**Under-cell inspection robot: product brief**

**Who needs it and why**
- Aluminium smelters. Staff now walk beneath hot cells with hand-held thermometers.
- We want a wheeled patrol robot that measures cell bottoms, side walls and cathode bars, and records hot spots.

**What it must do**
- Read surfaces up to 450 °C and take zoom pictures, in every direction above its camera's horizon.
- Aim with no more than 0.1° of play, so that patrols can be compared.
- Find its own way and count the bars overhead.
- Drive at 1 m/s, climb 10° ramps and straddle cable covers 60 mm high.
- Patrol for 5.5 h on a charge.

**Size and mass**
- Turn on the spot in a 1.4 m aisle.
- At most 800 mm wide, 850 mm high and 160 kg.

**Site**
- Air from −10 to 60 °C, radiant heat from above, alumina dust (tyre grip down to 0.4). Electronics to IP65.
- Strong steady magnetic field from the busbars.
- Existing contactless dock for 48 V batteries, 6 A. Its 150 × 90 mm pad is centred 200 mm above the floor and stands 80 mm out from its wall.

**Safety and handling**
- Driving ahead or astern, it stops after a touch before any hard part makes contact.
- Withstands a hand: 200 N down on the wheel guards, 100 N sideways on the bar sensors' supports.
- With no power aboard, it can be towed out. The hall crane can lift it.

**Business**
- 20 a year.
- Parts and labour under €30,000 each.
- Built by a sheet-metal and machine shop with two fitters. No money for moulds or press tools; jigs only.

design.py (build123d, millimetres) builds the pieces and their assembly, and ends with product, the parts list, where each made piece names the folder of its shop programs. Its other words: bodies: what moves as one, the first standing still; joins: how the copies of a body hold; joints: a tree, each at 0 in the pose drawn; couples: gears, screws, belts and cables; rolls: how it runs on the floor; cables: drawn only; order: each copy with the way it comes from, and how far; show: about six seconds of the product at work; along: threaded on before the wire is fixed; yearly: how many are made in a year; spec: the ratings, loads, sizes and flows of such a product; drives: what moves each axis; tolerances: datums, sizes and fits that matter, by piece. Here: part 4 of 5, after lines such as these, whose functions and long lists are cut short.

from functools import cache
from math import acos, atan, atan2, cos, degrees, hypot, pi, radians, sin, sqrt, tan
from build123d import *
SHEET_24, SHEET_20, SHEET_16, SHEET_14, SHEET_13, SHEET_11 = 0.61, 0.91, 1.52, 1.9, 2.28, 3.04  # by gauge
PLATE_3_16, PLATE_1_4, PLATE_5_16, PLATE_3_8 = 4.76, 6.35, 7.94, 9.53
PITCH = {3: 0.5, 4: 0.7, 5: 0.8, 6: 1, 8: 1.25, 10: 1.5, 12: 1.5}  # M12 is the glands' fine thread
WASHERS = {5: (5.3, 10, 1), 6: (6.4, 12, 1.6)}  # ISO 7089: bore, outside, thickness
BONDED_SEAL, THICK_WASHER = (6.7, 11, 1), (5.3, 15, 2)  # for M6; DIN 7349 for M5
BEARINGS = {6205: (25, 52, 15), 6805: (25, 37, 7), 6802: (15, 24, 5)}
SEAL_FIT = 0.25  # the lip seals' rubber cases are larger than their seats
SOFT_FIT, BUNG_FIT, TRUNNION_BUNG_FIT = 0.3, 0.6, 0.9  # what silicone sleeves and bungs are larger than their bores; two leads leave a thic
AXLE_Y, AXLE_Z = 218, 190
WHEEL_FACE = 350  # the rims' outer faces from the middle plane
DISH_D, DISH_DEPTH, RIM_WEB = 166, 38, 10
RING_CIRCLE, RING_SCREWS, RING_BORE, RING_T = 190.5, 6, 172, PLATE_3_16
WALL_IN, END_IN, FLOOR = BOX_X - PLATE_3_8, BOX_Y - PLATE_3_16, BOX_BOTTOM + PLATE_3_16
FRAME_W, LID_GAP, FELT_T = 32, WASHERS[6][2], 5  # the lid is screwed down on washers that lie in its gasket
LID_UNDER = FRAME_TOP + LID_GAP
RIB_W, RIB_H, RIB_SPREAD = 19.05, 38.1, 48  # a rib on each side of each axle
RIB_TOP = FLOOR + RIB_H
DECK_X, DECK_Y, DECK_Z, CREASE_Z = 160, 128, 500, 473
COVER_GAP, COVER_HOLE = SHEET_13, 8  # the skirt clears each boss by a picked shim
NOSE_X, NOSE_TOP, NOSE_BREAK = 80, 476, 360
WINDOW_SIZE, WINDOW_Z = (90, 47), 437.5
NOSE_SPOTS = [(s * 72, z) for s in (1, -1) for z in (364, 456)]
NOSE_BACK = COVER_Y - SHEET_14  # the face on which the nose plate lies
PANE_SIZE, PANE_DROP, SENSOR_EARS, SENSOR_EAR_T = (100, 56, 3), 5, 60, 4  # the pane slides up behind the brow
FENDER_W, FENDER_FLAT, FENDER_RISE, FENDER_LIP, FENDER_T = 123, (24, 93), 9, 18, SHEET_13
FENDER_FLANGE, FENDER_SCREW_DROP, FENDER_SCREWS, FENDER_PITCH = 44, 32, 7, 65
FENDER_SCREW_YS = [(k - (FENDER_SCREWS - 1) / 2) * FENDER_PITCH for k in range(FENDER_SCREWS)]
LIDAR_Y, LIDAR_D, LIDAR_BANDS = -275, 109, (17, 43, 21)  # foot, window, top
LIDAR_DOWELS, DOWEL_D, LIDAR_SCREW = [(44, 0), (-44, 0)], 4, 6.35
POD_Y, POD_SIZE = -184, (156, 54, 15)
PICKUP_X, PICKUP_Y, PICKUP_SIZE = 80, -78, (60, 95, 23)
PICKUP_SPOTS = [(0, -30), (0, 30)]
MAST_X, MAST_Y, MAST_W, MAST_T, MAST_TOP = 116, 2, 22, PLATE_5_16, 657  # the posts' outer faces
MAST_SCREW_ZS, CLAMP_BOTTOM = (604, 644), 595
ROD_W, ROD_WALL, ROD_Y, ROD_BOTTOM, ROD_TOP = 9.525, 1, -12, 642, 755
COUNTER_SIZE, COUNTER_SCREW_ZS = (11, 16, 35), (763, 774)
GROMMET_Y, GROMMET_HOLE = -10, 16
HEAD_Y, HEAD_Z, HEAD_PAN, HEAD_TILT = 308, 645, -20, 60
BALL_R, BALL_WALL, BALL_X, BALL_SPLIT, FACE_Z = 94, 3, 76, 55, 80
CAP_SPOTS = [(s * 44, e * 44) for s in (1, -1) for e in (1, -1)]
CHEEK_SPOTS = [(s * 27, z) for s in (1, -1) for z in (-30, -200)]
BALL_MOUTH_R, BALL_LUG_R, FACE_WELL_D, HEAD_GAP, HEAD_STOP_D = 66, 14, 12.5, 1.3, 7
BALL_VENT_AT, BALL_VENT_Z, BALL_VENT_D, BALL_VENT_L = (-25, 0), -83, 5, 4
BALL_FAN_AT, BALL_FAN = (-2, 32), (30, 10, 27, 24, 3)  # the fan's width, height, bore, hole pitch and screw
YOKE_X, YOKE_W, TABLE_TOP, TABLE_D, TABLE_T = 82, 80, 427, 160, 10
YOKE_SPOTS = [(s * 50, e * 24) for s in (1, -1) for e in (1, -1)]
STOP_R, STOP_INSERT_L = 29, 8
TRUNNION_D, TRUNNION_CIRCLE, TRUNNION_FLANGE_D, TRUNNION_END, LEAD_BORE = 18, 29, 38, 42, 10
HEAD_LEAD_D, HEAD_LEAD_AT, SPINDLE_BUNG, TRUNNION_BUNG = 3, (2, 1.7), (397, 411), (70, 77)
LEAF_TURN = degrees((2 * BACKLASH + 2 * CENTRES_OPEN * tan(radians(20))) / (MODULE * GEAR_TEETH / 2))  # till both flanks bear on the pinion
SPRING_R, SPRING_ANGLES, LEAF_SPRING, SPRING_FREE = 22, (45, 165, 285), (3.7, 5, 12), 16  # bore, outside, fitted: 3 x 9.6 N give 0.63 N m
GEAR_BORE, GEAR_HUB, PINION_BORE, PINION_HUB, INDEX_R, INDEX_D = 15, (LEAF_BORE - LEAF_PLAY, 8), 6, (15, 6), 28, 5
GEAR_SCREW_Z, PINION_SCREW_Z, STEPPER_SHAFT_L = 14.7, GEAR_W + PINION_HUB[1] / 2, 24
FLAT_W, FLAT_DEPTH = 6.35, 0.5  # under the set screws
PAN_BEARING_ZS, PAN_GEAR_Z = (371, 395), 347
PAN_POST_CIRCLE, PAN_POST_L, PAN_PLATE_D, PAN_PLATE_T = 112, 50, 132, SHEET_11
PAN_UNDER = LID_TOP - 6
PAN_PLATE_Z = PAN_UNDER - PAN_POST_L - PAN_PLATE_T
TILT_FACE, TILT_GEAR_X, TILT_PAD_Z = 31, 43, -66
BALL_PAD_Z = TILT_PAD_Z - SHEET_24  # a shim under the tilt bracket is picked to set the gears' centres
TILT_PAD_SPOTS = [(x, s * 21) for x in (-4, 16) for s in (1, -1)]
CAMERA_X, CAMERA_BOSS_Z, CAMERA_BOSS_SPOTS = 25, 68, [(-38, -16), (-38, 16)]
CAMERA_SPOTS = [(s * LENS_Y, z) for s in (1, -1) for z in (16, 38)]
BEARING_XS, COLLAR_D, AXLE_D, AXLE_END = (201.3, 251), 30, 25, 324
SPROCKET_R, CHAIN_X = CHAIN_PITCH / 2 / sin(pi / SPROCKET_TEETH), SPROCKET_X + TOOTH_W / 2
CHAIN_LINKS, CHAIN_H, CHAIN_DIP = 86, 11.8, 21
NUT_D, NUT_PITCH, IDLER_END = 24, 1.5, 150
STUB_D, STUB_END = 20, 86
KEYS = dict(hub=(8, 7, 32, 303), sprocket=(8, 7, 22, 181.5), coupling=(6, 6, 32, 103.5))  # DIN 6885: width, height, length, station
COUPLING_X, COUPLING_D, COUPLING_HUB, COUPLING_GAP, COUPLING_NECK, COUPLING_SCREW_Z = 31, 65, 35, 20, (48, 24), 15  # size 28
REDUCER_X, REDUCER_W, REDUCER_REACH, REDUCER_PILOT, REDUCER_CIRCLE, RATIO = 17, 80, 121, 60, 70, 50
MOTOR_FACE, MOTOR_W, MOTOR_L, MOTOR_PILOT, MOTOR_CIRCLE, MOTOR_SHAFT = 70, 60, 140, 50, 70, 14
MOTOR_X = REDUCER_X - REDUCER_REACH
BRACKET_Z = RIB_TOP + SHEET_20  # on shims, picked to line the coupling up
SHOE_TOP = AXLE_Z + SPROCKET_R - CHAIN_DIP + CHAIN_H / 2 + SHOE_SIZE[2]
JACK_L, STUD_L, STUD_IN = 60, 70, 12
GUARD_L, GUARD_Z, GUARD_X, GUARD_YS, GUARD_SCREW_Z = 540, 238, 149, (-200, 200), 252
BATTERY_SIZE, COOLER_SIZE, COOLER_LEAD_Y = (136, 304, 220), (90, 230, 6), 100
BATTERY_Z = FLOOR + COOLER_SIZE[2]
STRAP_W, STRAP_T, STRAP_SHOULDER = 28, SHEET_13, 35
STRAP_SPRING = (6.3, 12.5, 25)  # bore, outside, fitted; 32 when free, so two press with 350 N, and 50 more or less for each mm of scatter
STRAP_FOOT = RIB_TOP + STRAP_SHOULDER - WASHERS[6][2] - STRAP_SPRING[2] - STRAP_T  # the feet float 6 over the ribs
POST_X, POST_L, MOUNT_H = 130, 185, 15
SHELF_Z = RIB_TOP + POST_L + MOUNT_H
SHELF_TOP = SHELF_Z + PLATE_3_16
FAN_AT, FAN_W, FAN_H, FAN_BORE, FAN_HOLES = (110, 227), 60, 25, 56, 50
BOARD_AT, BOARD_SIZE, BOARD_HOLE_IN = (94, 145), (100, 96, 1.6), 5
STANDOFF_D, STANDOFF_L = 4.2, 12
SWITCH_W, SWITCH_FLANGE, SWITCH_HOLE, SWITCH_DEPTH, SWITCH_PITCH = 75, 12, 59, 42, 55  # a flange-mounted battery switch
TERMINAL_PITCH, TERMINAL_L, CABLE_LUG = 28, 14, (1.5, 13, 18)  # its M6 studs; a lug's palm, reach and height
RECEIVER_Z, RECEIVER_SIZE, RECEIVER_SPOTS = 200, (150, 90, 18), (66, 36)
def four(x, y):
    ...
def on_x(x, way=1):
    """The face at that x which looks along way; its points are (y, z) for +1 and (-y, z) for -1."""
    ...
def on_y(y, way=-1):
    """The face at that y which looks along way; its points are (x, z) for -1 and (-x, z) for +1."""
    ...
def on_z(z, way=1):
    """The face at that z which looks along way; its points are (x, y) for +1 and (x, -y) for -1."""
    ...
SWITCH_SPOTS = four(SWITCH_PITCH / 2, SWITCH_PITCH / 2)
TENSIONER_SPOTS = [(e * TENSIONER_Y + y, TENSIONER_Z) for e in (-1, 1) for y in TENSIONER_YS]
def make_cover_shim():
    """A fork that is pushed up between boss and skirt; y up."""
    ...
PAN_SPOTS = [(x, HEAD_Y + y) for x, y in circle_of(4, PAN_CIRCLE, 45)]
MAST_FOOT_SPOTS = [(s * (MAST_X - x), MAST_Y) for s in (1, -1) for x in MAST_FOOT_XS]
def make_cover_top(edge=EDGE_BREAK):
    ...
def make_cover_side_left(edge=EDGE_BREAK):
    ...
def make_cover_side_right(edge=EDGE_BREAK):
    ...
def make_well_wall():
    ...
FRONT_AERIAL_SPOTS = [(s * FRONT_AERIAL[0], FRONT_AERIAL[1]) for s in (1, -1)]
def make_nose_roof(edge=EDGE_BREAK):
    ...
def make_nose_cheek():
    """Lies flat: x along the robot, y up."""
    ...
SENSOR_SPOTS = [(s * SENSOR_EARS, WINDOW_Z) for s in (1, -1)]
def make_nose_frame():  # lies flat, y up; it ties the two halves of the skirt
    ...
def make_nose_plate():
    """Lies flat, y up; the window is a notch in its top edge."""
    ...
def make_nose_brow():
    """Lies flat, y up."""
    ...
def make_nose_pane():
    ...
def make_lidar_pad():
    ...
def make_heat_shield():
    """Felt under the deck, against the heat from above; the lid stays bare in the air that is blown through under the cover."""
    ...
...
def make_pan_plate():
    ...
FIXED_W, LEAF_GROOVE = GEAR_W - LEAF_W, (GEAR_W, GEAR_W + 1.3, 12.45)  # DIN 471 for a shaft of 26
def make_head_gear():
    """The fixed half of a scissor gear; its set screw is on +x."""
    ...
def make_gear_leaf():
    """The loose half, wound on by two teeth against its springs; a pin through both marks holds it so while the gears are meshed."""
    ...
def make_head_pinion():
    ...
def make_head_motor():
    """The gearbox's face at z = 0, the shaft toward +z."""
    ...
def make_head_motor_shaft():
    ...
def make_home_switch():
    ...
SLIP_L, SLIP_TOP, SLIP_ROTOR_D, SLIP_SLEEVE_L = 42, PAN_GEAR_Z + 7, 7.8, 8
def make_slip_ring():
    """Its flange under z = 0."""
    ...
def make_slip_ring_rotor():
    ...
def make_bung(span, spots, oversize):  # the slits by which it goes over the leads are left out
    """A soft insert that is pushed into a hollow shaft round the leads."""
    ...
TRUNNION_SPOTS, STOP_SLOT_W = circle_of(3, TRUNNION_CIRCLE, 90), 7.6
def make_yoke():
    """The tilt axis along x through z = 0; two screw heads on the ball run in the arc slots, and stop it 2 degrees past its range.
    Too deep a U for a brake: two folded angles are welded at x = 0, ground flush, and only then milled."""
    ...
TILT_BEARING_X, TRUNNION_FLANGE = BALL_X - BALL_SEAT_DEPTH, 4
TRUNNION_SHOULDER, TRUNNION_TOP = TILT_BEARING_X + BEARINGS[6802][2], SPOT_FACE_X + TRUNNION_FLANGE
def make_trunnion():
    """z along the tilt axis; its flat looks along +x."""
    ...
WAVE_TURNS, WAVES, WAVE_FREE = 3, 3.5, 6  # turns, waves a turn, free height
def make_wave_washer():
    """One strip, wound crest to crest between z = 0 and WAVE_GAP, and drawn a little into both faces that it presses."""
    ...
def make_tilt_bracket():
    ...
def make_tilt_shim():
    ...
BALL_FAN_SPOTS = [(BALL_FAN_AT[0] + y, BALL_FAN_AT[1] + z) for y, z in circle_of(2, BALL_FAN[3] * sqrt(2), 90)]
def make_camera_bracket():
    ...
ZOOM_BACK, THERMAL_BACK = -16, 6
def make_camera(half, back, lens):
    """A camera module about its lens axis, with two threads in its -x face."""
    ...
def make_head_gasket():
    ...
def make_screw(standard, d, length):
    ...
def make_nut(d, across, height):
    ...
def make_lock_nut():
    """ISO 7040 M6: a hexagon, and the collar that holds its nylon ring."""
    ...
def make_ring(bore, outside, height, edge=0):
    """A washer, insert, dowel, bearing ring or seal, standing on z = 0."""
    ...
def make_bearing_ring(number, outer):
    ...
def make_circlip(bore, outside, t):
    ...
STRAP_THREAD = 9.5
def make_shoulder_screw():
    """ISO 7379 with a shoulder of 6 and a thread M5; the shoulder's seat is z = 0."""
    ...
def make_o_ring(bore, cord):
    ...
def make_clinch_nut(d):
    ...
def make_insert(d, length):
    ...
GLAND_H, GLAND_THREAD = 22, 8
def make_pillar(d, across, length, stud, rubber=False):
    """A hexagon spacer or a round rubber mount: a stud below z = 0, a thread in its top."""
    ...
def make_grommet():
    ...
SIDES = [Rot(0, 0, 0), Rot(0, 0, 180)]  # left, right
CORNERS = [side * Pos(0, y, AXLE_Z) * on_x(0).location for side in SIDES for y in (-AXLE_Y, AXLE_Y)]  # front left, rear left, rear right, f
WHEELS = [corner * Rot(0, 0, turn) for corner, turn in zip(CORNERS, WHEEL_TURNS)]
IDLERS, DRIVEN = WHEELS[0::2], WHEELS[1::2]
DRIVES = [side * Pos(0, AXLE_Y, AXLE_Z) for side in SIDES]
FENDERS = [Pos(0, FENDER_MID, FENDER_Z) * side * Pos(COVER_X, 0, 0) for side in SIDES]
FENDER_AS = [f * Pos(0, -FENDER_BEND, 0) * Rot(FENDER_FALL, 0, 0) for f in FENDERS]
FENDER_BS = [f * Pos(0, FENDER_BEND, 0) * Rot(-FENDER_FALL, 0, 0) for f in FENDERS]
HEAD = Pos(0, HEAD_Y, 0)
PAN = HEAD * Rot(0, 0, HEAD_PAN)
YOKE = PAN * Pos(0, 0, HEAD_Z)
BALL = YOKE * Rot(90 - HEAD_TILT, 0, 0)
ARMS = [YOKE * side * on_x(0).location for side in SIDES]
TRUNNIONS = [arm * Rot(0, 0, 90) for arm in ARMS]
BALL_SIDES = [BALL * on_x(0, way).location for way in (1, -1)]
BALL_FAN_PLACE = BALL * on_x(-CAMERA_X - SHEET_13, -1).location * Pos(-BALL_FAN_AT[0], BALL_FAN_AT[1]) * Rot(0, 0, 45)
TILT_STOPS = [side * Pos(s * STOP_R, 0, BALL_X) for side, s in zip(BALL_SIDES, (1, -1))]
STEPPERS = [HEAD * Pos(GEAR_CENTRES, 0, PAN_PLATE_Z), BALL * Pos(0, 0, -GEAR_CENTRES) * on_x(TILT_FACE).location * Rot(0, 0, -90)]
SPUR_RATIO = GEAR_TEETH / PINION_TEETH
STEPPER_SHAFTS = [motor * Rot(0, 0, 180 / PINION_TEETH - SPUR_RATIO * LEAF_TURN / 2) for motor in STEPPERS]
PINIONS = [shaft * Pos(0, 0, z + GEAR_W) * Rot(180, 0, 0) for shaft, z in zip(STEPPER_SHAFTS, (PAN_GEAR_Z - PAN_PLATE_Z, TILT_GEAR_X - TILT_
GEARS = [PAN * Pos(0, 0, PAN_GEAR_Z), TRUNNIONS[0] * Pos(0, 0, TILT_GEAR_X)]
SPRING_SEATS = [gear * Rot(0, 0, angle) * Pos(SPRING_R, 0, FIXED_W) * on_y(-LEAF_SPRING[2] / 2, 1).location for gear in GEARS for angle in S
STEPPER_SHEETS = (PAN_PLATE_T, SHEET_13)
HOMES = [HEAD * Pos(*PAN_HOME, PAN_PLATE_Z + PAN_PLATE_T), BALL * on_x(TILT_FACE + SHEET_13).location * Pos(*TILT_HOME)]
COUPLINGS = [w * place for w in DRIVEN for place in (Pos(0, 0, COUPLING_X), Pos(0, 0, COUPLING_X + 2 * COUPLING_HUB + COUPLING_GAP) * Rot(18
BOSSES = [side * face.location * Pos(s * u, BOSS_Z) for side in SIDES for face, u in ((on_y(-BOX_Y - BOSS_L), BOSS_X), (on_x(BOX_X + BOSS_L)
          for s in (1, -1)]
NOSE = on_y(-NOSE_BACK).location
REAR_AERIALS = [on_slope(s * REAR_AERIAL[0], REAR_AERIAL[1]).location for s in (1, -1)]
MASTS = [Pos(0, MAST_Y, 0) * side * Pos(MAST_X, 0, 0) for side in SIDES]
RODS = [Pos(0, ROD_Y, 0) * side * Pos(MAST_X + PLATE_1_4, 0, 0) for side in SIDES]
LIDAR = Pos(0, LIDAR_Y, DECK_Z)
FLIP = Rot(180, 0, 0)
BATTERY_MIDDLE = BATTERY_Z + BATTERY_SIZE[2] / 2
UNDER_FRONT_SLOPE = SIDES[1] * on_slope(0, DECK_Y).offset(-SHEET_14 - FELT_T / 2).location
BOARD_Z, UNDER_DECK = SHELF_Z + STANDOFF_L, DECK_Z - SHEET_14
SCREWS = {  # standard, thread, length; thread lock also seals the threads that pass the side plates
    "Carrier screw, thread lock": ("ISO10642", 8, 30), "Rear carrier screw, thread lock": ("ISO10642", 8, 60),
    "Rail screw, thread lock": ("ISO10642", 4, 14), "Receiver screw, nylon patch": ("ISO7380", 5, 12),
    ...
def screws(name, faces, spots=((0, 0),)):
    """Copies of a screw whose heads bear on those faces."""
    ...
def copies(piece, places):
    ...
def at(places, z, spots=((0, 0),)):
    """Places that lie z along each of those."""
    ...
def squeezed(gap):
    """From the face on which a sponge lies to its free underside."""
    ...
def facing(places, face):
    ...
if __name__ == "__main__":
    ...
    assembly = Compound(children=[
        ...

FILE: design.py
        *copies(make_rim_ring(), at(WHEELS, WHEEL_FACE - RIM_L)),  # Rim ring
        *screws("Ring screw, thread lock", facing(WHEELS, on_z(WHEEL_FACE - RIM_L - RING_T, -1)), RING_SPOTS),  # Ring screw, thread lock
        *screws("Wheel bolt, thread lock", at(WHEELS, WHEEL_FACE - DISH_DEPTH), BOLT_SPOTS),  # Wheel bolt, thread lock
        *copies(make_o_ring(41, 2), at(WHEELS, sum(CAP_GROOVE[:2]) / 2)),  # Cap O ring
        *copies(make_hub_cap(), at(WHEELS, WHEEL_FACE - DISH_DEPTH)),  # Hub cap

        *copies(make_chain(), [side * on_x(CHAIN_X).location * Pos(0, AXLE_Z) for side in SIDES]),  # Chain
        *copies(make_tensioner_shoe(), [side * on_x(CHAIN_X).location * Pos(0, SHOE_TOP) for side in SIDES]),  # Tensioner shoe
        *copies(make_tensioner_bracket(), at(SIDES, 0, [(0, y) for _, y in JACK_SPOTS])),  # Tensioner bracket
        *screws("Jack screw", at(SIDES, SHOE_TOP + JACK_L), JACK_SPOTS),  # Jack screw
        *copies(make_nut(8, 13, 6.8), at(SIDES, TENSIONER_TOP, JACK_SPOTS)),  # Jack lock nut
        *screws("Shoe stud, thread lock", at(SIDES, SHOE_TOP - STUD_IN + STUD_L), STUD_SPOTS),  # Shoe stud, thread lock
        *copies(make_lock_nut(), at(SIDES, TENSIONER_TOP, STUD_SPOTS)),  # Shoe lock nut
        *screws("Tensioner screw, thread lock", facing(SIDES, on_x(WALL_IN - PLATE_1_4, -1)), TENSIONER_SPOTS),  # Tensioner screw, thread lock
        *copies(make_chain_guard(), SIDES),  # Chain guard
        *screws("Guard screw, thread lock", facing(SIDES, on_x(WALL_IN - SHEET_16, -1)), [(y, GUARD_SCREW_Z) for y in GUARD_YS]),  # Guard screw, thread lock
        *copies(make_coupling_hub(), COUPLINGS),  # Coupling hub
        *copies(make_coupling_spider(), at(DRIVEN, COUPLING_X + COUPLING_HUB)),  # Coupling spider
        *copies(make_key("coupling"), [w * Pos(STUB_D / 2, 0, x) for w in DRIVEN for x in (OUTPUT_KEY_X, KEYS["coupling"][3])]),  # Coupling key
        *screws("Coupling screw, thread lock", facing(COUPLINGS, on_x(STUB_D / 2 + 2.5 + 8)), [(0, COUPLING_SCREW_Z)]),  # Coupling screw, thread lock
        *copies(make_drive_shim(), at(DRIVES, RIB_TOP - AXLE_Z, [(0, -RIB_SPREAD), (0, RIB_SPREAD)])),  # Drive shim
        *copies(make_drive_bracket(), DRIVES),  # Drive bracket
        *copies(make_reducer(), DRIVES),  # Reducer
        *copies(make_reducer_output(), DRIVEN),  # Reducer output
        *copies(make_reducer_input(), DRIVES),  # Reducer input
        *copies(make_motor(), DRIVES),  # Drive motor
        *copies(make_motor_rotor(), DRIVES),  # Drive rotor
        *screws("Reducer screw, thread lock", facing(DRIVES, on_x(REDUCER_X + PLATE_1_4)), REDUCER_SPOTS),  # Reducer screw, thread lock
        *screws("Motor screw, thread lock", facing(DRIVES, on_y(-MOTOR_FACE - 8)), MOTOR_SPOTS),  # Motor screw, thread lock
        *screws("Bracket screw, thread lock", at(DRIVES, BRACKET_Z + PLATE_1_4 - AXLE_Z), BRACKET_SPOTS),  # Bracket screw, thread lock

        Pos(0, 0, BATTERY_Z) * make_battery(),  # Battery-1
        Pos(0, 0, FLOOR) * make_battery_cooler(),  # Battery cooler-1
        *copies(make_battery_lagging(), at(facing(SIDES, on_x(BATTERY_SIZE[0] / 2)), 0, [(0, BATTERY_MIDDLE)])),  # Battery lagging
        on_y(-BATTERY_SIZE[1] / 2).location * Pos(0, BATTERY_MIDDLE) * make_front_lagging(),  # Front lagging-1
        on_y(BATTERY_SIZE[1] / 2, 1).location * Pos(0, BATTERY_MIDDLE) * make_rear_lagging(),  # Rear lagging-1
        Pos(0, 0, BATTERY_TOP) * make_top_lagging(),  # Top lagging-1
        Pos(0, 0, FLOOR) * make_floor_lagging(),  # Floor lagging-1
        Pos() * make_battery_strap(),  # Battery strap-1
        *copies(make_ring(*STRAP_SPRING), at([Pos()], STRAP_FOOT + STRAP_T, STRAP_SPOTS)),  # Strap spring
        *copies(make_ring(*WASHERS[6]), at([Pos()], STRAP_FOOT + STRAP_T + STRAP_SPRING[2], STRAP_SPOTS)),  # Strap washer
        *copies(make_shoulder_screw(), at([Pos()], RIB_TOP, STRAP_SPOTS)),  # Strap screw, thread lock
        *copies(make_pillar(6, 10, POST_L, 12), at([Pos()], RIB_TOP, POST_SPOTS)),  # Plate post
        *copies(make_pillar(6, 20, MOUNT_H, 10, True), at([Pos()], RIB_TOP + POST_L, POST_SPOTS)),  # Plate mount
        Pos(0, 0, SHELF_Z) * make_electronics_plate(),  # Electronics plate-1
        *screws("Plate screw, thread lock", [on_z(SHELF_TOP)], POST_SPOTS),  # Plate screw, thread lock
        unit_place("Safety relay") * make_unit("Safety relay"),  # Safety relay-1
        unit_place("Contactor") * make_unit("Contactor"),  # Contactor-1
        unit_place("Fuse block") * make_unit("Fuse block"),  # Fuse block-1
        unit_place("Converter") * make_unit("Converter"),  # Converter-1
        *copies(make_unit("Servo driver"), [unit_place("Servo driver", turn) for turn in (-1, 1)]),  # Servo driver
        unit_place("Inertial unit") * make_unit("Inertial unit"),  # Inertial unit-1
        unit_place("Radio") * make_unit("Radio"),  # Radio-1
        unit_place("Computer") * make_unit("Computer"),  # Computer-1
        *screws("Computer screw, nylon patch", [unit_place("Computer") * Pos(0, 0, 2)], unit_spots("Computer")),  # Computer screw, nylon patch
        unit_place("Ethernet switch") * make_unit("Ethernet switch"),  # Ethernet switch-1
        unit_place("Stepper driver") * make_unit("Stepper driver"),  # Stepper driver-1
        *copies(make_slot_grommet(), at([Pos()], SHELF_Z, MOTOR_LEAD_SPOTS)),  # Slot grommet
        Pos(*FAN_AT, SHELF_TOP) * make_fan(FAN_W, FAN_H, FAN_BORE + 1, FAN_HOLES, 4),  # Fan-1
        *screws("Fan screw, nylon patch", [on_z(SHELF_TOP + FAN_H)], FAN_SPOTS),  # Fan screw, nylon patch
        Pos(0, 0, SHELF_TOP) * make_magnetic_shield(),  # Magnetic shield-1
        *screws("Unit screw, nylon patch", at([Pos()], SHELF_TOP + 2, [(p.X, p.Y) for p in UNIT_SCREWS]) + at([Pos()], SHELF_TOP + SHEET_16, SHIELD_SPOTS)),  # Unit screw, nylon patch
        *copies(make_ring(3, STANDOFF_D, STANDOFF_L), at([Pos()], SHELF_Z, BOARD_SPOTS)),  # Board standoff
        Pos(*BOARD_AT, BOARD_Z) * make_power_board(),  # Power board-1
        *screws("Board screw, nylon patch", [on_z(BOARD_Z + BOARD_SIZE[2])], BOARD_SPOTS),  # Board screw, nylon patch

        Pos() * make_cover_top(),  # Cover top-1
        Pos() * make_cover_side_left(),  # Cover side left-1
        Pos() * make_cover_side_right(),  # Cover side right-1
        Pos() * make_well_wall(),  # Well wall-1
        Pos() * make_nose_roof(),  # Nose roof-1
        *copies(make_nose_cheek(), [on_x(x).location for x in (NOSE_X - SHEET_14, -NOSE_X)]),  # Nose cheek
        NOSE * Pos(0, 0, -PLATE_3_16) * make_nose_frame(),  # Nose frame-1
        NOSE * make_nose_brow(),  # Nose brow-1
        NOSE * make_nose_plate(),  # Nose plate-1
        NOSE * Pos(0, WINDOW_Z) * make_nose_pane(),  # Nose window-1
        *screws("Nose screw, nylon patch", at([NOSE], SHEET_11), NOSE_SPOTS),  # Nose screw, nylon patch
        NOSE * Pos(0, WINDOW_Z, -PLATE_3_16) * make_obstacle_sensor(),  # Obstacle sensor-1
        *screws("Sensor screw, nylon patch", [on_y(PLATE_3_16 + SENSOR_EAR_T - NOSE_BACK, 1)], SENSOR_SPOTS),  # Sensor screw, nylon patch
        Pos(0, 0, UNDER_DECK - FELT_T) * make_heat_shield(),  # Heat shield-1
        *copies(make_slope_shield(), [UNDER_FRONT_SLOPE * Rot(0, turn, 0) for turn in (0, 180)]),  # Slope shield
        *copies(make_cover_shim(), BOSSES),  # Cover shim
        *copies(make_ring(*WASHERS[6]), at(BOSSES, COVER_GAP + SHEET_14)),  # Cover washer
        *screws("Cover screw, nylon patch", at(BOSSES, COVER_GAP + SHEET_14 + WASHERS[6][2])),  # Cover screw, nylon patch
        *copies(make_fender_top(), FENDERS),  # Fender top
        *copies(make_fender_end_a(), FENDER_AS),  # Fender end A
        *copies(make_fender_end_b(), FENDER_BS),  # Fender end B
        *copies(make_fender_cap(), facing(FENDER_AS, on_y(-FENDER_END_L - FENDER_T / 2)) + facing(FENDER_BS, on_y(FENDER_END_L + FENDER_T / 2))),  # Fender cap
        *screws("Fender screw, nylon patch", facing(FENDERS, on_x(FENDER_T)), [(y, -FENDER_SCREW_DROP) for y in FENDER_SCREW_YS]),  # Fender screw, nylon patch
        *copies(make_clinch_nut(6), at(facing(FENDERS, on_x(-SHEET_14, -1)), 0, [(y, -FENDER_SCREW_DROP) for y in FENDER_SCREW_YS])),  # Fender nut

        LIDAR * Pos(0, 0, -SHEET_14) * make_lidar_pad(),  # Lidar pad-1
        *copies(make_lidar_dowel(), at([LIDAR], -SHEET_14 - PLATE_3_16, LIDAR_DOWELS)),  # Lidar dowel
        LIDAR * make_lidar_foot(),  # Lidar foot-1
        LIDAR * Pos(0, 0, LIDAR_BANDS[0]) * make_lidar_window(),  # Lidar window-1
        LIDAR * Pos(0, 0, LIDAR_BANDS[0]) * make_lidar_rotor(),  # Lidar rotor-1
        LIDAR * Pos(0, 0, sum(LIDAR_BANDS[:2])) * make_lidar_top(),  # Lidar top-1
        LIDAR * Pos(0, 0, sum(LIDAR_BANDS)) * make_lidar_cap(),  # Lidar cap-1
        LIDAR * Pos(0, 0, -SHEET_14 - PLATE_3_16) * FLIP * make_screw("ISO4762", LIDAR_SCREW, 12.7),  # Lidar screw, thread lock-1
        Pos(0, POD_Y, DECK_Z) * make_aerial_pod(),  # Aerial pod-1
        *copies(make_front_aerial(), at([Pos()], DECK_Z + POD_SIZE[2], FRONT_AERIAL_SPOTS)),  # Front aerial
        *copies(make_rear_aerial(), REAR_AERIALS),  # Rear aerial
        *copies(make_nut(10, 16, 5), at([Pos()], UNDER_DECK - 5, FRONT_AERIAL_SPOTS) + at(REAR_AERIALS, -SHEET_14 - 5)),  # Aerial nut
        Pos(PICKUP_X, PICKUP_Y, DECK_Z) * make_sound_pickup(),  # Sound pickup-1
        *screws("Pickup screw, nylon patch", [Pos(PICKUP_X, PICKUP_Y, UNDER_DECK) * FLIP], PICKUP_SPOTS),  # Pickup screw, nylon patch
        Pos(0, GROMMET_Y, DECK_Z) * make_grommet(),  # Grommet-1
        Pos(0, 0, UNDER_DECK) * make_mast_doubler(),  # Mast doubler-1
        *copies(make_lead_clip(), [Pos(s * (MAST_X - MAST_T / 2), MAST_Y - MAST_W / 2, CLAMP_BOTTOM) for s in (1, -1)]),  # Lead clip
        *copies(make_mast_post(), MASTS),  # Mast post
        *copies(make_mast_clamp(), [on_x(s * (MAST_X + PLATE_1_4 / 2)).location * Pos(MAST_Y, 0) for s in (1, -1)]),  # Mast clamp
        *copies(make_mast_tube(), at(RODS, ROD_BOTTOM, [(ROD_W / 2, 0)])),  # Mast tube
        *copies(make_ring(4.2, ROD_W - 2 * ROD_WALL + 0.48, ROD_TOP - ROD_BOTTOM), at(RODS, ROD_BOTTOM, [(ROD_W / 2, 0)])),  # Mast sleeve
        *copies(make_mast_tab(), facing(RODS, on_x(-SHEET_11))),  # Mast tab
        *copies(make_bar_counter(), at(RODS, COUNTER_Z)),  # Bar counter
        *screws("Counter screw, thread lock", facing(RODS, on_x(-SHEET_11, -1)), [(0, z) for z in COUNTER_SCREW_ZS]),  # Counter screw, thread lock
        *copies(make_ring(*WASHERS[6]), at(facing(MASTS, on_x(-MAST_T, -1)), 0, CLAMP_SPOTS)),  # Mast washer
        *screws("Mast screw, nylon patch", facing(MASTS, on_x(-MAST_T - WASHERS[6][2], -1)), CLAMP_SPOTS),  # Mast screw, nylon patch
        *screws("Mast foot screw, thread lock", [on_z(DECK_Z + MAST_T)], MAST_FOOT_SPOTS),  # Mast foot screw, thread lock
        *copies(make_clinch_nut(6), [Pos(x, y, UNDER_DECK - PLATE_3_16) * FLIP for x, y in MAST_FOOT_SPOTS]),  # Mast nut

        HEAD * make_pan_housing(),  # Pan housing-1
        HEAD * Pos(0, 0, sum(PAN_ORING_GROOVE[:2]) / 2) * make_o_ring(133, 2),  # Pan O ring-1
        *screws("Head screw, thread lock", [Pos(x, y, LID_UNDER - BONDED_SEAL[2]) * FLIP for x, y in PAN_SPOTS]),  # Head screw, thread lock
        *copies(make_bearing_ring(6805, True), [HEAD * Pos(0, 0, z) for z in PAN_BEARING_ZS]),  # Pan bearing outer
        *copies(make_bearing_ring(6805, False), [HEAD * Pos(0, 0, z) for z in PAN_BEARING_ZS]),  # Pan bearing inner
        HEAD * Pos(0, 0, PAN_CLIP_GROOVE[1] - 1.55) * make_circlip(33, 39, 1.5),  # Pan circlip-1
        HEAD * Pos(0, 0, PAN_SEAL_Z) * make_ring(PAN_COLLAR_D - 0.2, PAN_SEAL_D + SEAL_FIT, 7, 0.6),  # Pan seal-1
        PAN * make_pan_spindle(),  # Pan spindle-1
        PAN * make_pan_table(),  # Pan table-1
        *screws("Table screw, thread lock", at([PAN], TABLE_TOP), SPINDLE_SPOTS),  # Table screw, thread lock

        PAN * Pos(0, 0, PAN_BEARING_ZS[0] + BEARINGS[6805][2]) * make_pan_spacer(),  # Pan spacer-1
        HEAD * Pos(0, 0, PAN_BEARING_ZS[0] + BEARINGS[6805][2]) * make_pan_sleeve(),  # Pan sleeve-1
        PAN * Pos(0, 0, SPINDLE_GROOVE[1] - 1.2) * make_circlip(23.9, 28.6, 1.2),  # Spindle circlip-1
        *copies(make_head_gear(), GEARS),  # Head gear
        *screws("Gear screw, thread lock", facing(GEARS, on_x(GEAR_BORE / 2 - FLAT_DEPTH + 5)), [(0, GEAR_SCREW_Z)]),  # Gear screw, thread lock
        *copies(make_gear_leaf(), [gear * Pos(0, 0, FIXED_W) * Rot(0, 0, LEAF_TURN) for gear in GEARS]),  # Gear leaf
        *copies(make_ring(*LEAF_SPRING), SPRING_SEATS),  # Gear spring
        *copies(make_circlip(2 * LEAF_GROOVE[2], 31, 1.2), at(GEARS, LEAF_GROOVE[1] - 1.2)),  # Gear circlip
        *copies(make_head_pinion(), PINIONS),  # Head pinion
        *screws("Pinion screw, thread lock", facing(PINIONS, on_x(PINION_BORE / 2 - FLAT_DEPTH + 4)), [(0, PINION_SCREW_Z)]),  # Pinion screw, thread lock
        *copies(make_head_motor(), STEPPERS),  # Head motor
        *copies(make_head_motor_shaft(), STEPPER_SHAFTS),  # Head motor shaft
        *screws("Stepper screw, thread lock", [motor * Pos(0, 0, t) for motor, t in zip(STEPPERS, STEPPER_SHEETS)], STEPPER_SPOTS),  # Stepper screw, thread lock
        *copies(make_home_switch(), HOMES),  # Home switch
        *screws("Home screw, nylon patch", [home * on_z(-t, -1).location for home, t in zip(HOMES, STEPPER_SHEETS)]),  # Home screw, nylon patch
        *copies(make_pan_post(), at([HEAD], PAN_UNDER - PAN_POST_L / 2, PAN_POST_SPOTS)),  # Pan post
        HEAD * Pos(0, 0, PAN_PLATE_Z) * make_pan_plate(),  # Pan plate-1
        *copies(make_ring(*THICK_WASHER), at(facing([HEAD], on_z(PAN_PLATE_Z, -1)), 0, PAN_POST_SPOTS)),  # Pan plate washer
        *screws("Pan plate screw, thread lock", facing([HEAD], on_z(PAN_PLATE_Z - THICK_WASHER[2], -1)), PAN_POST_SPOTS),  # Pan plate screw, thread lock
        HEAD * Pos(0, 0, PAN_PLATE_Z) * make_slip_ring(),  # Slip ring-1
        PAN * Pos(0, 0, PAN_PLATE_Z) * make_slip_ring_rotor(),  # Slip ring rotor-1
        PAN * Pos(0, 0, SLIP_TOP - SLIP_SLEEVE_L) * make_ring(SLIP_ROTOR_D - SOFT_FIT, LEAD_BORE + SOFT_FIT, SLIP_SLEEVE_L),  # Rotor sleeve-1
        *screws("Slip ring screw, nylon patch", facing([HEAD], on_z(PAN_PLATE_Z - 2.4, -1)), SLIP_SPOTS),  # Slip ring screw, nylon patch
        PAN * make_bung(SPINDLE_BUNG, four(*HEAD_LEAD_AT), BUNG_FIT),  # Spindle bung-1
        *copies(make_bung(TRUNNION_BUNG, [(s * HEAD_LEAD_AT[1], 0) for s in (1, -1)], TRUNNION_BUNG_FIT), ARMS),  # Trunnion bung
        YOKE * make_yoke(),  # Yoke-1
        *screws("Yoke screw, thread lock", at([PAN], TABLE_TOP + PLATE_3_16), YOKE_SPOTS),  # Yoke screw, thread lock
        *copies(make_trunnion(), TRUNNIONS),  # Trunnion
        *screws("Trunnion screw, thread lock", at(ARMS, TRUNNION_TOP), TRUNNION_SPOTS),  # Trunnion screw, thread lock
        *copies(make_cheek(), ARMS),  # Cheek
        *screws("Cheek screw, thread lock", at(ARMS, CHEEK_SEAT), CHEEK_SPOTS),  # Cheek screw, thread lock
        BALL * make_ball_body(),  # Ball body-1
        BALL * Pos(*BALL_VENT_AT, BALL_VENT_Z) * make_ball_vent(),  # Ball vent-1
        *copies(make_bearing_ring(6802, True), at(BALL_SIDES, TILT_BEARING_X)),  # Tilt bearing outer
        *copies(make_bearing_ring(6802, False), at(BALL_SIDES, TILT_BEARING_X)),  # Tilt bearing inner
        BALL_SIDES[1] * Pos(0, 0, TILT_BEARING_X - WAVE_GAP) * make_wave_washer(),  # Wave washer-1
        *copies(make_ring(TRUNNION_D - 0.2, 24 + SEAL_FIT, 3, 0.3), at(BALL_SIDES, BALL_X - 3)),  # Tilt seal
        *copies(make_insert(4, STOP_INSERT_L), TILT_STOPS),  # Stop insert
        *screws("Tilt stop screw, thread lock", TILT_STOPS),  # Tilt stop screw, thread lock
        *copies(make_insert(3, INSERT_L), at([BALL], BALL_PAD_Z, TILT_PAD_SPOTS) + at([BALL], BALL_SPLIT, CAP_SPOTS) + at([BALL * FLIP], -CAMERA_BOSS_Z, CAMERA_BOSS_SPOTS)),  # Ball insert
        BALL * Pos(0, 0, BALL_PAD_Z) * make_tilt_shim(),  # Tilt shim-1
        BALL * make_tilt_bracket(),  # Tilt bracket-1
        *screws("Tilt bracket screw, thread lock", at([BALL], TILT_PAD_Z + SHEET_13), TILT_PAD_SPOTS),  # Tilt bracket screw, thread lock
        BALL * Pos(0, 0, BALL_SPLIT) * squeezed(HEAD_GAP) * make_head_gasket(),  # Head gasket-1
        BALL * make_ball_face(),  # Ball face-1
        BALL * Pos(*LENS_SPOTS[0], FACE_Z - LENS_SINK) * make_lens_window(),  # Camera window-1
        BALL * Pos(*LENS_SPOTS[1], FACE_Z - LENS_SINK) * make_lens_window(),  # Thermal window-1
        *screws("Face screw, nylon patch", at([BALL], CAP_Z + CAP_SEAT), CAP_SPOTS),  # Face screw, nylon patch
        BALL * make_camera_bracket(),  # Camera bracket-1
        *screws("Camera bracket screw, thread lock", facing([BALL], on_z(CAMERA_BOSS_Z - SHEET_13, -1)), CAMERA_BOSS_SPOTS),  # Camera bracket screw, thread lock
        BALL * Pos(*LENS_SPOTS[0]) * make_camera(26, ZOOM_BACK, 40),  # Zoom camera-1
        BALL * Pos(*LENS_SPOTS[1]) * make_camera(22, THERMAL_BACK, 36),  # Thermal camera-1
        *screws("Camera screw, thread lock", facing([BALL], on_x(-CAMERA_X - SHEET_13, -1)), CAMERA_SPOTS),  # Camera screw, thread lock
        *copies(make_clinch_nut(3), at(facing([BALL], on_x(-CAMERA_X)), 0, BALL_FAN_SPOTS)),  # Ball fan nut
        BALL_FAN_PLACE * make_fan(*BALL_FAN),  # Ball fan-1
        *screws("Ball fan screw, nylon patch", at([BALL_FAN_PLACE], BALL_FAN[1]), four(BALL_FAN[3] / 2, BALL_FAN[3] / 2)[::2]),  # Ball fan screw, nylon patch
    ])


# ================================================================ the product
def nth(name, *numbers):
    return [f"{name}-{n}" for n in numbers]


def some(name, count, group=0):
    """The copies of one group, where each group has count of them."""
    return nth(name, *range(group * count + 1, (group + 1) * count + 1))


def point(place, *spot):
    return [round(v, 3) for v in (place * Pos(*spot)).position]


def way(place, *spot):
    return [round(v, 5) for v in (place * Pos(*spot)).position - place.position]


def made(material, finish, *names):
    return {name: {"folder": name.lower().replace(" ", "_"), "material": material, "finish": finish} for name in names}


def bought(what, finish=None, material=None, grams=None, threads=None, **more):
    return {"bought": what, **{k: v for k, v in dict(finish=finish, material=material, grams=grams, threads=threads).items() if v}, **more}


def threads(face, spots, d, depth, male=False, pitch=None):
    return [{"male": male, "d": d, "pitch": pitch or PITCH[d], "from": point(face.location, *spot, 0), "to": point(face.location, *spot, -depth)}
            for spot in spots]


YELLOW, PALE, GREY, WHITE = "#f6c90e paint", "#e4e5e2 paint", "#a3a6a7 paint", "#f4f3ef paint"
SHEET_ALLOY, BAR_ALLOY, STAINLESS = "aluminium 5052-H32", "aluminium 6061-T6", "stainless steel 304"
CENTRE = [(0, 0)]
REDUCER = "right-angle planetary reducer, frame 80, 50:1, 110 N m, 176 peak"
MOTOR = "brushless servo motor 48 V 400 W, 1.27 N m, 3000 rpm, class F, with optical encoder and spring brake 24 V 1.5 N m, both to 100 C"
STEPPER = "NEMA 11 stepper gearmotor 24 V, precision planetary 14:1 within 15 arcmin, 0.8 N m at its shaft, with optical encoder, to 85 C"
SCANNER = "RS-LiDAR-16 lidar 9-32 V 12 W, with its own motor and encoder"
SLIP_RING = "capsule slip ring 22 mm, 24 ways 2 A, for 100 Mbit Ethernet"
COUPLING = "jaw coupling size 28, spider 64 Shore D, 200 N m and 400 peak at 30 C, steel hubs, bores 20 with keyways"

PIECES = {
    **made(SHEET_ALLOY, PALE, "Tub", "Side plate", "Lid frame", "Lifting lug", "Lid"),
    **made(BAR_ALLOY, PALE, "Rib", "Cover boss", "Wall boss", "Battery guide"),
    **made("foam", "black foam", "Lid gasket", "Head gasket", "Receiver gasket", "Switch gasket"),  # closed-cell silicone sponge
    **made("felt", "#b9b29c felt", "Heat shield", "Slope shield"),  # aramid felt
    **made("felt", "#b9b29c felt", "Battery lagging", "Front lagging", "Rear lagging", "Top lagging", "Floor lagging"),  # faced aerogel felt
    **made(BAR_ALLOY, "aluminium", "Bumper carrier", "Bumper spacer", "Bearing housing", "Rim", "Hub cap", "Pan spacer", "Pan sleeve", "Pan post",
           "Cover post"),
    **made("aluminium 6063-T6", "aluminium", "Bumper rail"),
    **made("aluminium 6063-T6", "black anodised aluminium", "Floor sink"),
    **made(SHEET_ALLOY, "aluminium", "Rim ring", "Chain guard", "Electronics plate", "Pan plate", "Tilt bracket", "Camera bracket", "Mast doubler",
           "Cover shim"),
    **made("alloy steel 42CrMo4", "steel", "Idler axle", "Drive axle"),
    **made("steel C45", "zinc steel", "Hub"),
    **made("free-cutting steel 11SMnPb30", "blackened steel", "Bearing spacer", "Sprocket spacer"),
    **made("mild steel S235", "zinc steel", "Drive bracket", "Tensioner bracket"),
    **made("steel DC01", "zinc steel", "Magnetic shield"),
    **made("acetal (POM)", "white plastic", "Tensioner shoe"),
    **made(STAINLESS, "stainless steel", "Drive shim", "Tilt shim", "Battery strap", "Mast post", "Mast clamp", "Mast tube", "Mast tab"),
    **made("stainless steel 303", "stainless steel", "Trunnion", "Head pinion"),
    **made("stainless steel 420", "stainless steel", "Pan spindle"),
    **made("brass C360", "brass", "Head gear", "Gear leaf"),
    **made(SHEET_ALLOY, YELLOW, "Cover top", "Cover side left", "Cover side right", "Well wall", "Nose roof", "Nose cheek", "Nose frame",
           "Nose brow", "Nose plate", "Lidar pad"),
    **made(BAR_ALLOY, YELLOW, "Lidar cap", "Aerial pod"),
    **made(SHEET_ALLOY, GREY, "Fender top", "Fender end A", "Fender end B", "Fender cap"),
    **made(BAR_ALLOY, WHITE, "Pan housing", "Pan table"),
    **made(SHEET_ALLOY, WHITE, "Yoke"),
    **made("PA12", WHITE, "Ball body", "Ball face", "Cheek"),
    **made("FR4", "green", "Power board"),
    **{name: bought(f"{standard} M{d}x{length}", "stainless steel") for name, (standard, d, length) in SCREWS.items()},
    "Wheel bolt, thread lock": bought("ISO4762 M10x25", "blackened steel"),
    "Reducer screw, thread lock": bought("ISO4762 M6x16", "blackened steel"),
    "Nose screw, nylon patch": bought("ISO10642 M3x8", YELLOW),
    "Lidar screw, thread lock": bought("socket cap screw 1/4-20 UNC x 1/2", "stainless steel", STAINLESS, 6,
                                       threads(on_z(0), CENTRE, LIDAR_SCREW, 12.7, True, 1.27)),
    "Cable gland": bought("GLAND M12"),
    "Axle nut, thread lock": bought(f"ISO4035 M{NUT_D}x{NUT_PITCH}"),
    "Aerial nut": bought("ISO4035 M10x1"),
    "Fender nut": bought("CLINCH M6"),
    "Mast nut": bought("CLINCH M6"),
    "Jack lock nut": bought("ISO4032 M8"),
    "Shoe lock nut": bought("ISO7040 M6"),
    "Terminal nut": bought("ISO7040 M6"),
    "Strap washer": bought("ISO7089 M6"),
    "Switch washer": bought("ISO7089 M5"),
    "Strap screw, thread lock": bought(f"shoulder screw ISO 7379 6 x {STRAP_SHOULDER}, M5", "blackened steel", "steel", 12,
                                       threads(on_z(0), CENTRE, 5, STRAP_THREAD, True)),
    "Strap spring": bought("compression spring ISO 10243 12.5 x 32, 25 N/mm, free length 32, fitted 25", "#27466e paint", "spring steel", 9),
    "Gear spring": bought(f"compression spring 0.63 x 5 x {SPRING_FREE}, 2.4 N/mm, free length {SPRING_FREE}, fitted {LEAF_SPRING[2]}", "stainless steel",
                          "stainless spring steel 301", 0.3),
    "Gear circlip": bought("circlip DIN 471 26 x 1.2", "blackened steel", "spring steel", 2, flexible=True),
    "Cable lug": bought("right-angle crimp lug 10 mm2 for M6, tinned, with sleeve", "tin", "copper", 6),
    "Mast washer": bought("ISO7089 M6"),
    "Lid washer": bought("ISO7089 M6"),
    "Cover washer": bought("ISO7089 M6", "stainless steel"),
    "Pan plate washer": bought("thick washer DIN 7349 5.3 x 15 x 2", "zinc steel", "steel", 2.4),
    "Ball fan nut": bought("CLINCH M3"),
    "Tow eye, thread lock": bought("eye bolt DIN 580 M8, 140 kg", "stainless steel", STAINLESS, 55, threads(on_z(0), CENTRE, 8, 13, True)),
    "Wave washer": bought(f"wave spring washer 20 x 23.6 x 0.25, {WAVE_TURNS} turns crest to crest, {WAVE_FREE} high when free, 30 N", "blackened steel",
                          "spring steel", 0.7, flexible=True),
    "Receiver washer": bought("ISO7089 M5"),
    "Board standoff": bought("STANDOFF M3x12"),
    "Ball insert": bought("INSERT M3x6"),
    "Stop insert": bought("INSERT M4x8"),
    "Lidar dowel": bought("half-length grooved pin ISO 8745 4 x 12", "stainless steel", STAINLESS, 1),
    "Housing O ring": bought("ORING 67x2", material="rubber FKM"),
    "Cap O ring": bought("ORING 41x2", material="rubber FKM"),
    "Pan O ring": bought("ORING 133x2", material="rubber FKM"),
    **{f"{name} bearing {ring}": bought(f"BEARING {number}") for name, number in (("Axle", 6205), ("Pan", 6805), ("Tilt", 6802))
       for ring in ("inner", "outer")},
    "Axle washer": bought("hardened thick washer 10.5 x 30 x 4, 45 HRC, zinc flake", "zinc steel", "steel", 19),
    "Housing circlip": bought("circlip DIN 472 52 x 2", "blackened steel", "spring steel", 8, flexible=True),
    "Pan circlip": bought("spiral retaining ring without lugs, for the groove of DIN 472 37 x 1.5", "blackened steel", "spring steel", 4, flexible=True),
    "Spindle circlip": bought("spiral retaining ring without lugs, for the groove of DIN 471 25 x 1.2", "blackened steel", "spring steel", 2, flexible=True),
    "Axle seal": bought("lip seal 30 x 47 x 7 FKM", "#4a2f24 rubber", "rubber FKM", 14),
    "Pan seal": bought("lip seal 28 x 42 x 7 FKM", "#4a2f24 rubber", "rubber FKM", 11),
    "Tilt seal": bought("lip seal 18 x 24 x 3 NBR", "black rubber", "rubber NBR", 2),
    **{f"{name.title()} key": bought(f"parallel key DIN 6885 A {w} x {h} x {length}", "steel", "steel C45")
       for name, (w, h, length, _) in KEYS.items()},
    "Sprocket": bought("sprocket 08B-1, 17 teeth, bore 25 with keyway", "blackened steel", "steel C45", 420),
    "Chain": bought(f"roller chain 08B-1, {CHAIN_LINKS} links", "blackened steel", "steel", 760),
    "Coupling hub": bought(COUPLING, "steel", "steel", 630, threads(on_x(COUPLING_NECK[0] / 2), [(0, COUPLING_SCREW_Z)], 5, 11.2)),
    "Coupling spider": bought(COUPLING, "#2f8f4e plastic", "TPU", 25),
    "Tyre": bought("solid tyre 15 x 4.5-8, heat resistant, for rim 3.00D-8", "black rubber", "rubber NR", 8200),
    "Safety edge": bought("safety edge 8k2, 28 mm bulb, switches within 8 of its 20 mm of travel, 704 long, with end caps", "black rubber", "rubber EPDM", 380),
    "Reducer": bought(REDUCER, "#2b2d30 paint", "aluminium", 3900,
                      threads(on_x(REDUCER_X), REDUCER_SPOTS, 6, 12) + threads(on_y(-MOTOR_FACE), MOTOR_SPOTS, 5, 14)),
    "Reducer output": bought(REDUCER, "steel", "steel", 900),
    "Reducer input": bought(REDUCER, "steel", "steel", 150),
    "Drive motor": bought(MOTOR, "black paint", "aluminium", 1350),
    "Drive rotor": bought(MOTOR, "steel", "steel", 450),
    "Battery": bought("lithium iron phosphate battery 48 V 40 Ah with folding handles, protection board, thermistors, CAN, cooler output, "
                      "63 A main fuse and 10 A charge fuse", "#27466e paint", "aluminium", 17300),
    "Battery cooler": bought("thermoelectric plate 48 V, 40 W of cooling at 20 K, reversible, with gap pads", "aluminium", "aluminium", 350),
    "Lid sink": bought("hollow-fin heat sink 120 x 42 x 160, 0.25 K/W, with three IP68 fans 40 x 20, 24 V 4 W in all, to 85 C", "black anodised aluminium",
                       "aluminium", 880, threads(on_z(0, -1), LID_SINK_M4, 4, LID_SINK_THREAD)),
    "Plate post": bought(f"hexagon spacer M6 x {POST_L}, male-female", "zinc steel", "steel", 118,
                         threads(on_z(0), CENTRE, 6, 12, True) + threads(on_z(POST_L), CENTRE, 6, 14)),
    "Plate mount": bought("vibration mount 20 x 15, M6 male-female", "black rubber", "steel", 16,
                          threads(on_z(0), CENTRE, 6, 10, True) + threads(on_z(MOUNT_H), CENTRE, 6, 7)),  # rubber between steel ends
    "Safety relay": bought("programmable two-channel safety relay 24 V for vehicles, with 8k2 edge inputs, to 85 C", "#e8c41a plastic", "PC", 210),
    "Contactor": bought("two-pole DC contactor 48 V 2 x 50 A with precharge and mirror contact, coil 24 V with suppressor, to 85 C", "black plastic",
                        "PA6-GF30", 230),
    "Fuse block": bought("fuse block 58 V, two 25 A driver fuses and a 10 A converter fuse", "black plastic", "PA6-GF30", 100),
    "Converter": bought("DC converter 48 V to 24 V 8 A and 12 V 4 A, both outputs fused, to 85 C", "aluminium", "aluminium", 300),
    "Servo driver": bought("servo driver 48 V, 12 A, 32 A peak, CANopen, 24 V logic feed, brake output that holds at 12 V, safe torque off, "
                           "safe speed and direction, to 85 C", "#30343a paint", "aluminium", 380),
    "Inertial unit": bought("inertial unit 5 V, six axes, no compass, to 85 C", "#c8641e paint", "aluminium", 40),
    "Radio": bought("Wi-Fi and 4G router 12 V 6 W, with outside aerials, to 85 C", "#30343a paint", "aluminium", 220),
    "Computer": bought("industrial computer 24 V 40 W, cooled through its base, two CAN ports, digital inputs and a watched fan output, to 85 C",
                       "#5b6068 paint", "aluminium", 950),
    "Ethernet switch": bought("Ethernet switch, eight ports, 12 V with power pass-through fused 1.5 A a port, to 85 C", "#27466e paint", "aluminium", 260),
    "Stepper driver": bought("two-axis closed-loop stepper driver 24 V 1.5 A, CAN, no current at rest, to 85 C", "black paint", "aluminium", 150),
    "Charge receiver": bought("contactless charge receiver 54.8 V 6 A, with brass inserts", "black plastic", "PC", 520,
                              threads(on_z(0, -1), four(*RECEIVER_SPOTS), 5, 10)),
    "Main switch": bought("two-pole battery switch 58 V 100 A, IP67, flange 75 with brass inserts, four M6 studs", "black plastic", "PA6-GF30", 250,
                          threads(on_z(0, -1), SWITCH_SPOTS, 5, SWITCH_THREAD)
                          + threads(on_z(-SWITCH_DEPTH), TERMINAL_SPOTS, 6, TERMINAL_L, True)),
    "Service port": bought("sealed Ethernet service socket with cap, M16 barrel", "nickel", "brass", 35, threads(on_z(0), CENTRE, 16, 16, True, 1)),
    "Release socket": bought("sealed six-pole socket 24 V 2 A, M16 barrel, with a tethered cap that bridges two interlock loops", "nickel", "brass", 35,
                             threads(on_z(0), CENTRE, 16, 16, True, 1)),
    "Lid socket": bought("keyed and shielded feed-through socket M12 x 1.5, IP67", "nickel", "brass", 22, threads(on_z(0), CENTRE, 12, GLAND_THREAD, True)),
    "Aerial socket": bought("coaxial feed-through socket 50 ohm, M12 x 1.5, IP67", "nickel", "brass", 22, threads(on_z(0), CENTRE, 12, GLAND_THREAD, True)),
    "Stop button": bought("latching emergency stop button 22 mm, two break contacts, potted", "#c8201a plastic", "PA6", 50,
                          threads(on_z(0), CENTRE, 22, 16, True, 1)),
    "Switch nut": bought("panel nut M22 x 1", "nickel", "brass", 10, threads(on_z(5), CENTRE, 22, 5, pitch=1)),
    "Port nut": bought("panel nut M16 x 1", "nickel", "brass", 6, threads(on_z(5), CENTRE, 16, 5, pitch=1)),
    "Port seal": bought("flat sealing ring 16 x 22 x 1", "black rubber", "rubber EPDM", 1),
    "Screw seal": bought("bonded seal washer M6", "zinc steel", "steel", 0.4),
    "Sink seal": bought("bonded seal washer M6", "zinc steel", "steel", 0.4),
    "Breather": bought("membrane vent M12 x 1.5, IP68", "black plastic", "PA6", 3, threads(on_z(0), CENTRE, 12, GLAND_THREAD, True)),
    "Fan": bought("fan 60 x 25, 12 V 2 W, 40 m3/h, ball bearings, to 85 C", "black plastic", "PBT-GF30", 60),
    "Ball fan": bought("fan 30 x 10, 12 V 0.6 W, 7 m3/h, ball bearings, to 85 C", "black plastic", "PBT-GF30", 8),
    "Ball vent": bought("push-in membrane vent for a hole of 5, IP67", "black rubber", "rubber EPDM", 0.4),
    "Slot grommet": bought("oval grommet 60 x 18 for 5 mm plate", "black rubber", "rubber EPDM", 4),
    "Lead clip": bought("adhesive cable clip for 4 mm", "white plastic", "PA6", 1),
    "Spindle bung": bought("slit silicone sealing insert 10 x 14, for four leads of 3", "black silicone", "silicone", 1),
    "Trunnion bung": bought("slit silicone sealing insert 10 x 7, for two leads of 3", "black silicone", "silicone", 0.5),
    "Rotor sleeve": bought("silicone tube 10.3 x 7.5, cut to length", "black silicone", "silicone", 0.4),
    "Gland seal": bought("flat sealing ring 12 x 17 x 1", "black rubber", "rubber EPDM", 0.2),
    "Mast sleeve": bought("silicone cable sleeve 8 x 4.2, cut to length", "black rubber", "silicone", 4),
    "Nose window": bought("smoked toughened glass 100 x 56 x 3", "#3b3216 plastic", "glass", 42),
    "Obstacle sensor": bought("time-of-flight obstacle sensor 24 V 4 W, USB and a two-channel field output, IP67", "black paint", "aluminium", 220),
    "Lidar foot": bought(SCANNER, "aluminium", "aluminium", 300, threads(on_z(0, -1), CENTRE, LIDAR_SCREW, 9, pitch=1.27)),
    "Lidar window": bought(SCANNER, "#14607e plastic", "PC", 50),
    "Lidar top": bought(SCANNER, "aluminium", "aluminium", 140),
    "Lidar rotor": bought(SCANNER, "black plastic", "aluminium", 380),
    "Front aerial": bought("Wi-Fi whip aerial, M10 x 1 bulkhead stud", "black plastic", "TPE", 25,
                           threads(on_z(-10), CENTRE, 10, POD_SIZE[2] - 1, True, 1)),
    "Rear aerial": bought("4G whip aerial with knuckle, M10 x 1 bulkhead stud", "black plastic", "TPE", 30, threads(on_z(0), CENTRE, 10, 9, True, 1)),
    "Sound pickup": bought("outdoor sound pickup 5 V, USB", WHITE, "aluminium", 140, threads(on_z(0, -1), PICKUP_SPOTS, 4, 8)),
    "Grommet": bought("grommet 16 x 11 for 2 mm sheet", "black rubber", "rubber EPDM", 2),
    "Bar counter": bought("laser photoelectric sensor 24 V, PNP", "stainless steel", STAINLESS, 30,
                          threads(on_x(0, -1), [(0, z - COUNTER_Z) for z in COUNTER_SCREW_ZS], 3, 6)),
    "Head motor": bought(STEPPER, "black paint", "steel", 230, threads(on_z(0), STEPPER_SPOTS, 3, 7)),
    "Head motor shaft": bought(STEPPER, "steel", "steel", 10),
    "Home switch": bought("reflective optical home switch 5 V, with a brass insert", "black plastic", "PC", 2, threads(on_z(0, -1), CENTRE, 3, 5)),
    "Slip ring": bought(SLIP_RING, "black plastic", "PC", 30),
    "Slip ring rotor": bought(SLIP_RING, "black plastic", "PC", 8),
    "Camera window": bought("coated glass window 40 x 3", "#15181c plastic", "glass", 9),
    "Thermal window": bought("coated germanium window 40 x 3", "#24262b plastic", "glass", 20),
    "Zoom camera": bought("zoom camera module 1920 x 1080, 30x, 12 V 5 W, to 75 C", "black paint", "aluminium", 270,
                          threads(on_x(-CAMERA_X, -1), [(0, z) for _, z in CAMERA_SPOTS[:2]], 3, 6)),
    "Thermal camera": bought("radiometric thermal camera module 384 x 288, reads to 500 C, 12 V 2 W, works to 80 C", "black paint", "aluminium", 140,
                             threads(on_x(-CAMERA_X, -1), [(0, z) for _, z in CAMERA_SPOTS[:2]], 3, 6)),
}

# ---------------------------------------------------------------- what moves
WHEEL_NAMES = ["front left wheel", "rear left wheel", "rear right wheel", "front right wheel"]
AXLES = ["Idler axle-1", "Drive axle-1", "Idler axle-2", "Drive axle-2"]
SIDE_NAMES = ["left", "right"]
ONE_A_WHEEL = ("Bearing spacer", "Sprocket spacer", "Sprocket", "Sprocket key", "Axle nut, thread lock", "Hub", "Hub key", "Axle washer",
               "Axle screw, thread lock", "Rim", "Tyre", "Rim ring", "Cap O ring", "Hub cap")


def wheel_body(k):
    own = [AXLES[k], *[f"{name}-{k + 1}" for name in ONE_A_WHEEL], *some("Axle bearing inner", 2, k),
           *some("Ring screw, thread lock", RING_SCREWS, k), *some("Wheel bolt, thread lock", 4, k)]
    drive = [c for name, count in (("Coupling hub", 2), ("Coupling key", 2), ("Coupling screw, thread lock", 2), ("Coupling spider", 1),
                                   ("Reducer output", 1)) for c in some(name, count, k // 2)]
    return own + drive * (k % 2)


BODIES = {
    "chassis": ["Tub-1"],
    **{name: wheel_body(k) for k, name in enumerate(WHEEL_NAMES)},
    **{f"{side} rotor": [f"Drive rotor-{k + 1}", f"Reducer input-{k + 1}"] for k, side in enumerate(SIDE_NAMES)},
    "turntable": ["Pan spindle-1", "Pan table-1", *some("Table screw, thread lock", 4), "Rotor sleeve-1",
                  "Pan spacer-1", "Spindle circlip-1", "Slip ring rotor-1", "Spindle bung-1", *some("Trunnion bung", 2),
                  "Yoke-1", *some("Pan bearing inner", 2), *some("Head gear", 2), *some("Gear screw, thread lock", 2),
                  *some("Gear leaf", 2), *some("Gear spring", len(SPRING_SEATS)), *some("Gear circlip", 2),
                  *some("Yoke screw, thread lock", 4), *some("Trunnion", 2), *some("Trunnion screw, thread lock", 6), *some("Cheek", 2),
                  *some("Cheek screw, thread lock", 8), *some("Tilt bearing inner", 2)],
    "ball": ["Ball body-1", "Ball face-1", "Head gasket-1", "Camera window-1", "Thermal window-1", "Camera bracket-1", "Zoom camera-1",
             "Thermal camera-1", "Tilt bracket-1", "Tilt shim-1", "Head motor-2", "Wave washer-1", "Ball vent-1", "Ball fan-1", *some("Ball fan nut", 2),
             *some("Ball fan screw, nylon patch", 2),
             "Home switch-2", "Home screw, nylon patch-2", *some("Stop insert", 2), *some("Tilt stop screw, thread lock", 2),
             *some("Stepper screw, thread lock", 4, 1), *some("Tilt bearing outer", 2), *some("Tilt seal", 2), *some("Ball insert", 10),
             *some("Tilt bracket screw, thread lock", 4), *some("Face screw, nylon patch", 4), *some("Camera bracket screw, thread lock", 2),
             *some("Camera screw, thread lock", 4)],
    **{f"{axis} pinion": [f"{name}-{k + 1}" for name in ("Head pinion", "Pinion screw, thread lock", "Head motor shaft")]
       for k, axis in enumerate(("pan", "tilt"))},
    "lidar rotor": ["Lidar rotor-1"],
}


def hinge(name, on, moves, place, spot, axis, **more):
    return {"name": name, "type": "hinge", "on": on, "moves": moves, "at": point(place, *spot), "axis": way(place, *axis), **more}


JOINTS = [
    *[hinge(name, "chassis", name, Pos(point(corner, 0, 0, BEARING_XS[1])), (0, 0, 0), (1, 0, 0)) for name, corner in zip(WHEEL_NAMES, CORNERS)],
    *[hinge(f"{side} rotor", "chassis", f"{side} rotor", drive, (MOTOR_X, -MOTOR_FACE, 0), (0, 1, 0)) for side, drive in zip(SIDE_NAMES, DRIVES)],
    hinge("pan", "chassis", "turntable", HEAD, (0, 0, PAN_BEARING_ZS[1]), (0, 0, 1)),
    hinge("tilt", "turntable", "ball", YOKE, (0, 0, 0), (-1, 0, 0), range=[-90 - HEAD_TILT, 90 - HEAD_TILT]),
    hinge("pan pinion", "chassis", "pan pinion", STEPPERS[0], (0, 0, 0), (0, 0, 1)),
    hinge("tilt pinion", "ball", "tilt pinion", STEPPERS[1], (0, 0, 0), (0, 0, -1)),
    hinge("lidar scan", "chassis", "lidar rotor", LIDAR, (0, 0, LIDAR_BANDS[0]), (0, 0, 1)),
]
COUPLES = [
    *[{"follows": WHEEL_NAMES[k], "drive": WHEEL_NAMES[k + 1], "between": nth("Sprocket", k + 1, k + 2), "belt": f"Chain-{k // 2 + 1}"}
      for k in (0, 2)],
    *[{"follows": f"{side} rotor", "drive": WHEEL_NAMES[2 * k + 1], "ratio": RATIO * (1 - 2 * k),
       "between": [f"Reducer input-{k + 1}", f"Reducer output-{k + 1}"], "unit": True}
      for k, side in enumerate(SIDE_NAMES)],
    {"follows": "pan pinion", "drive": "pan", "ratio": -SPUR_RATIO, "between": ["Head pinion-1", "Head gear-1"]},
    {"follows": "tilt pinion", "drive": "tilt", "ratio": SPUR_RATIO, "between": ["Head pinion-2", "Head gear-2"]},
]
# 1.27 N m x 50 x 0.85 at 60 rpm is 1.19 m/s; the drivers cap the peak at 150 N m, under the reducer's 176 and the hot coupling's 235.
# The scissor gears' 0.63 N m outweighs the ball's 0.06 and the seals' drag, which leaves pan and tilt the gearheads' 15 arcmin / 4 = 0.06 degree.
DRIVE_LIST = [
    *[{"joint": WHEEL_NAMES[2 * k + 1], "by": [f"Drive motor-{k + 1}", f"Drive rotor-{k + 1}"], "rated": 54, "peak": 150, "speed": 360, "brake": True}
      for k in (0, 1)],
    {"joint": "pan", "by": ["Head motor-1", "Head motor shaft-1"], "rated": 2, "peak": 3, "speed": 30, "brake": False},
    {"joint": "tilt", "by": ["Head motor-2", "Head motor shaft-2"], "rated": 2, "peak": 3, "speed": 40, "brake": False},
    {"joint": "lidar scan", "by": ["Lidar foot-1", "Lidar rotor-1"], "rated": 0.02, "peak": 0.05, "speed": 3600, "brake": False},
]


def join(kind, host, guests):
    return [[guest, host, kind] for guest in guests]


JOINS = [  # the welds are TIG, ground flush where they show
    *join("weld", "Tub-1", [*some("Side plate", 2), *some("Rib", 4), *some("Battery guide", 2), "Lid frame-1", *nth("Cover boss", 1, 2, 5, 6),
                            *some("Wall boss", 6)]),
    *[j for k in (0, 1) for j in join("weld", f"Side plate-{k + 1}", ["Lid frame-1", *nth("Cover boss", 4 * k + 3, 4 * k + 4), *some("Lifting lug", 2, k)])],
    *join("weld", "Cover top-1", ["Cover side left-1", "Cover side right-1", "Well wall-1", "Nose roof-1", "Nose frame-1", *some("Nose cheek", 2)]),
    *join("weld", "Nose roof-1", [*some("Nose cheek", 2), "Lidar pad-1", "Nose brow-1"]), ["Nose brow-1", "Nose frame-1", "weld"],
    *[j for k in (1, 2) for j in (*join("weld", f"Fender top-{k}", [f"Fender end A-{k}", f"Fender end B-{k}"]),
                                  [f"Fender cap-{k}", f"Fender end A-{k}", "weld"],
                                  [f"Fender cap-{k + 2}", f"Fender end B-{k}", "weld"],
                                  *join("weld", f"Mast tube-{k}", [f"Mast clamp-{k}", f"Mast tab-{k}"]),
                                  [f"Mast sleeve-{k}", f"Mast tube-{k}", "press"], [f"Safety edge-{k}", f"Bumper rail-{k}", "press"])],
    *join("press", "Cover side left-1", some("Fender nut", FENDER_SCREWS)),
    *join("press", "Cover side right-1", some("Fender nut", FENDER_SCREWS, 1)),
    *join("press", "Mast doubler-1", some("Mast nut", 4)), *join("press", "Lidar pad-1", some("Lidar dowel", 2)),
    *join("press", "Electronics plate-1", some("Board standoff", 4)), *join("press", "Camera bracket-1", some("Ball fan nut", 2)),
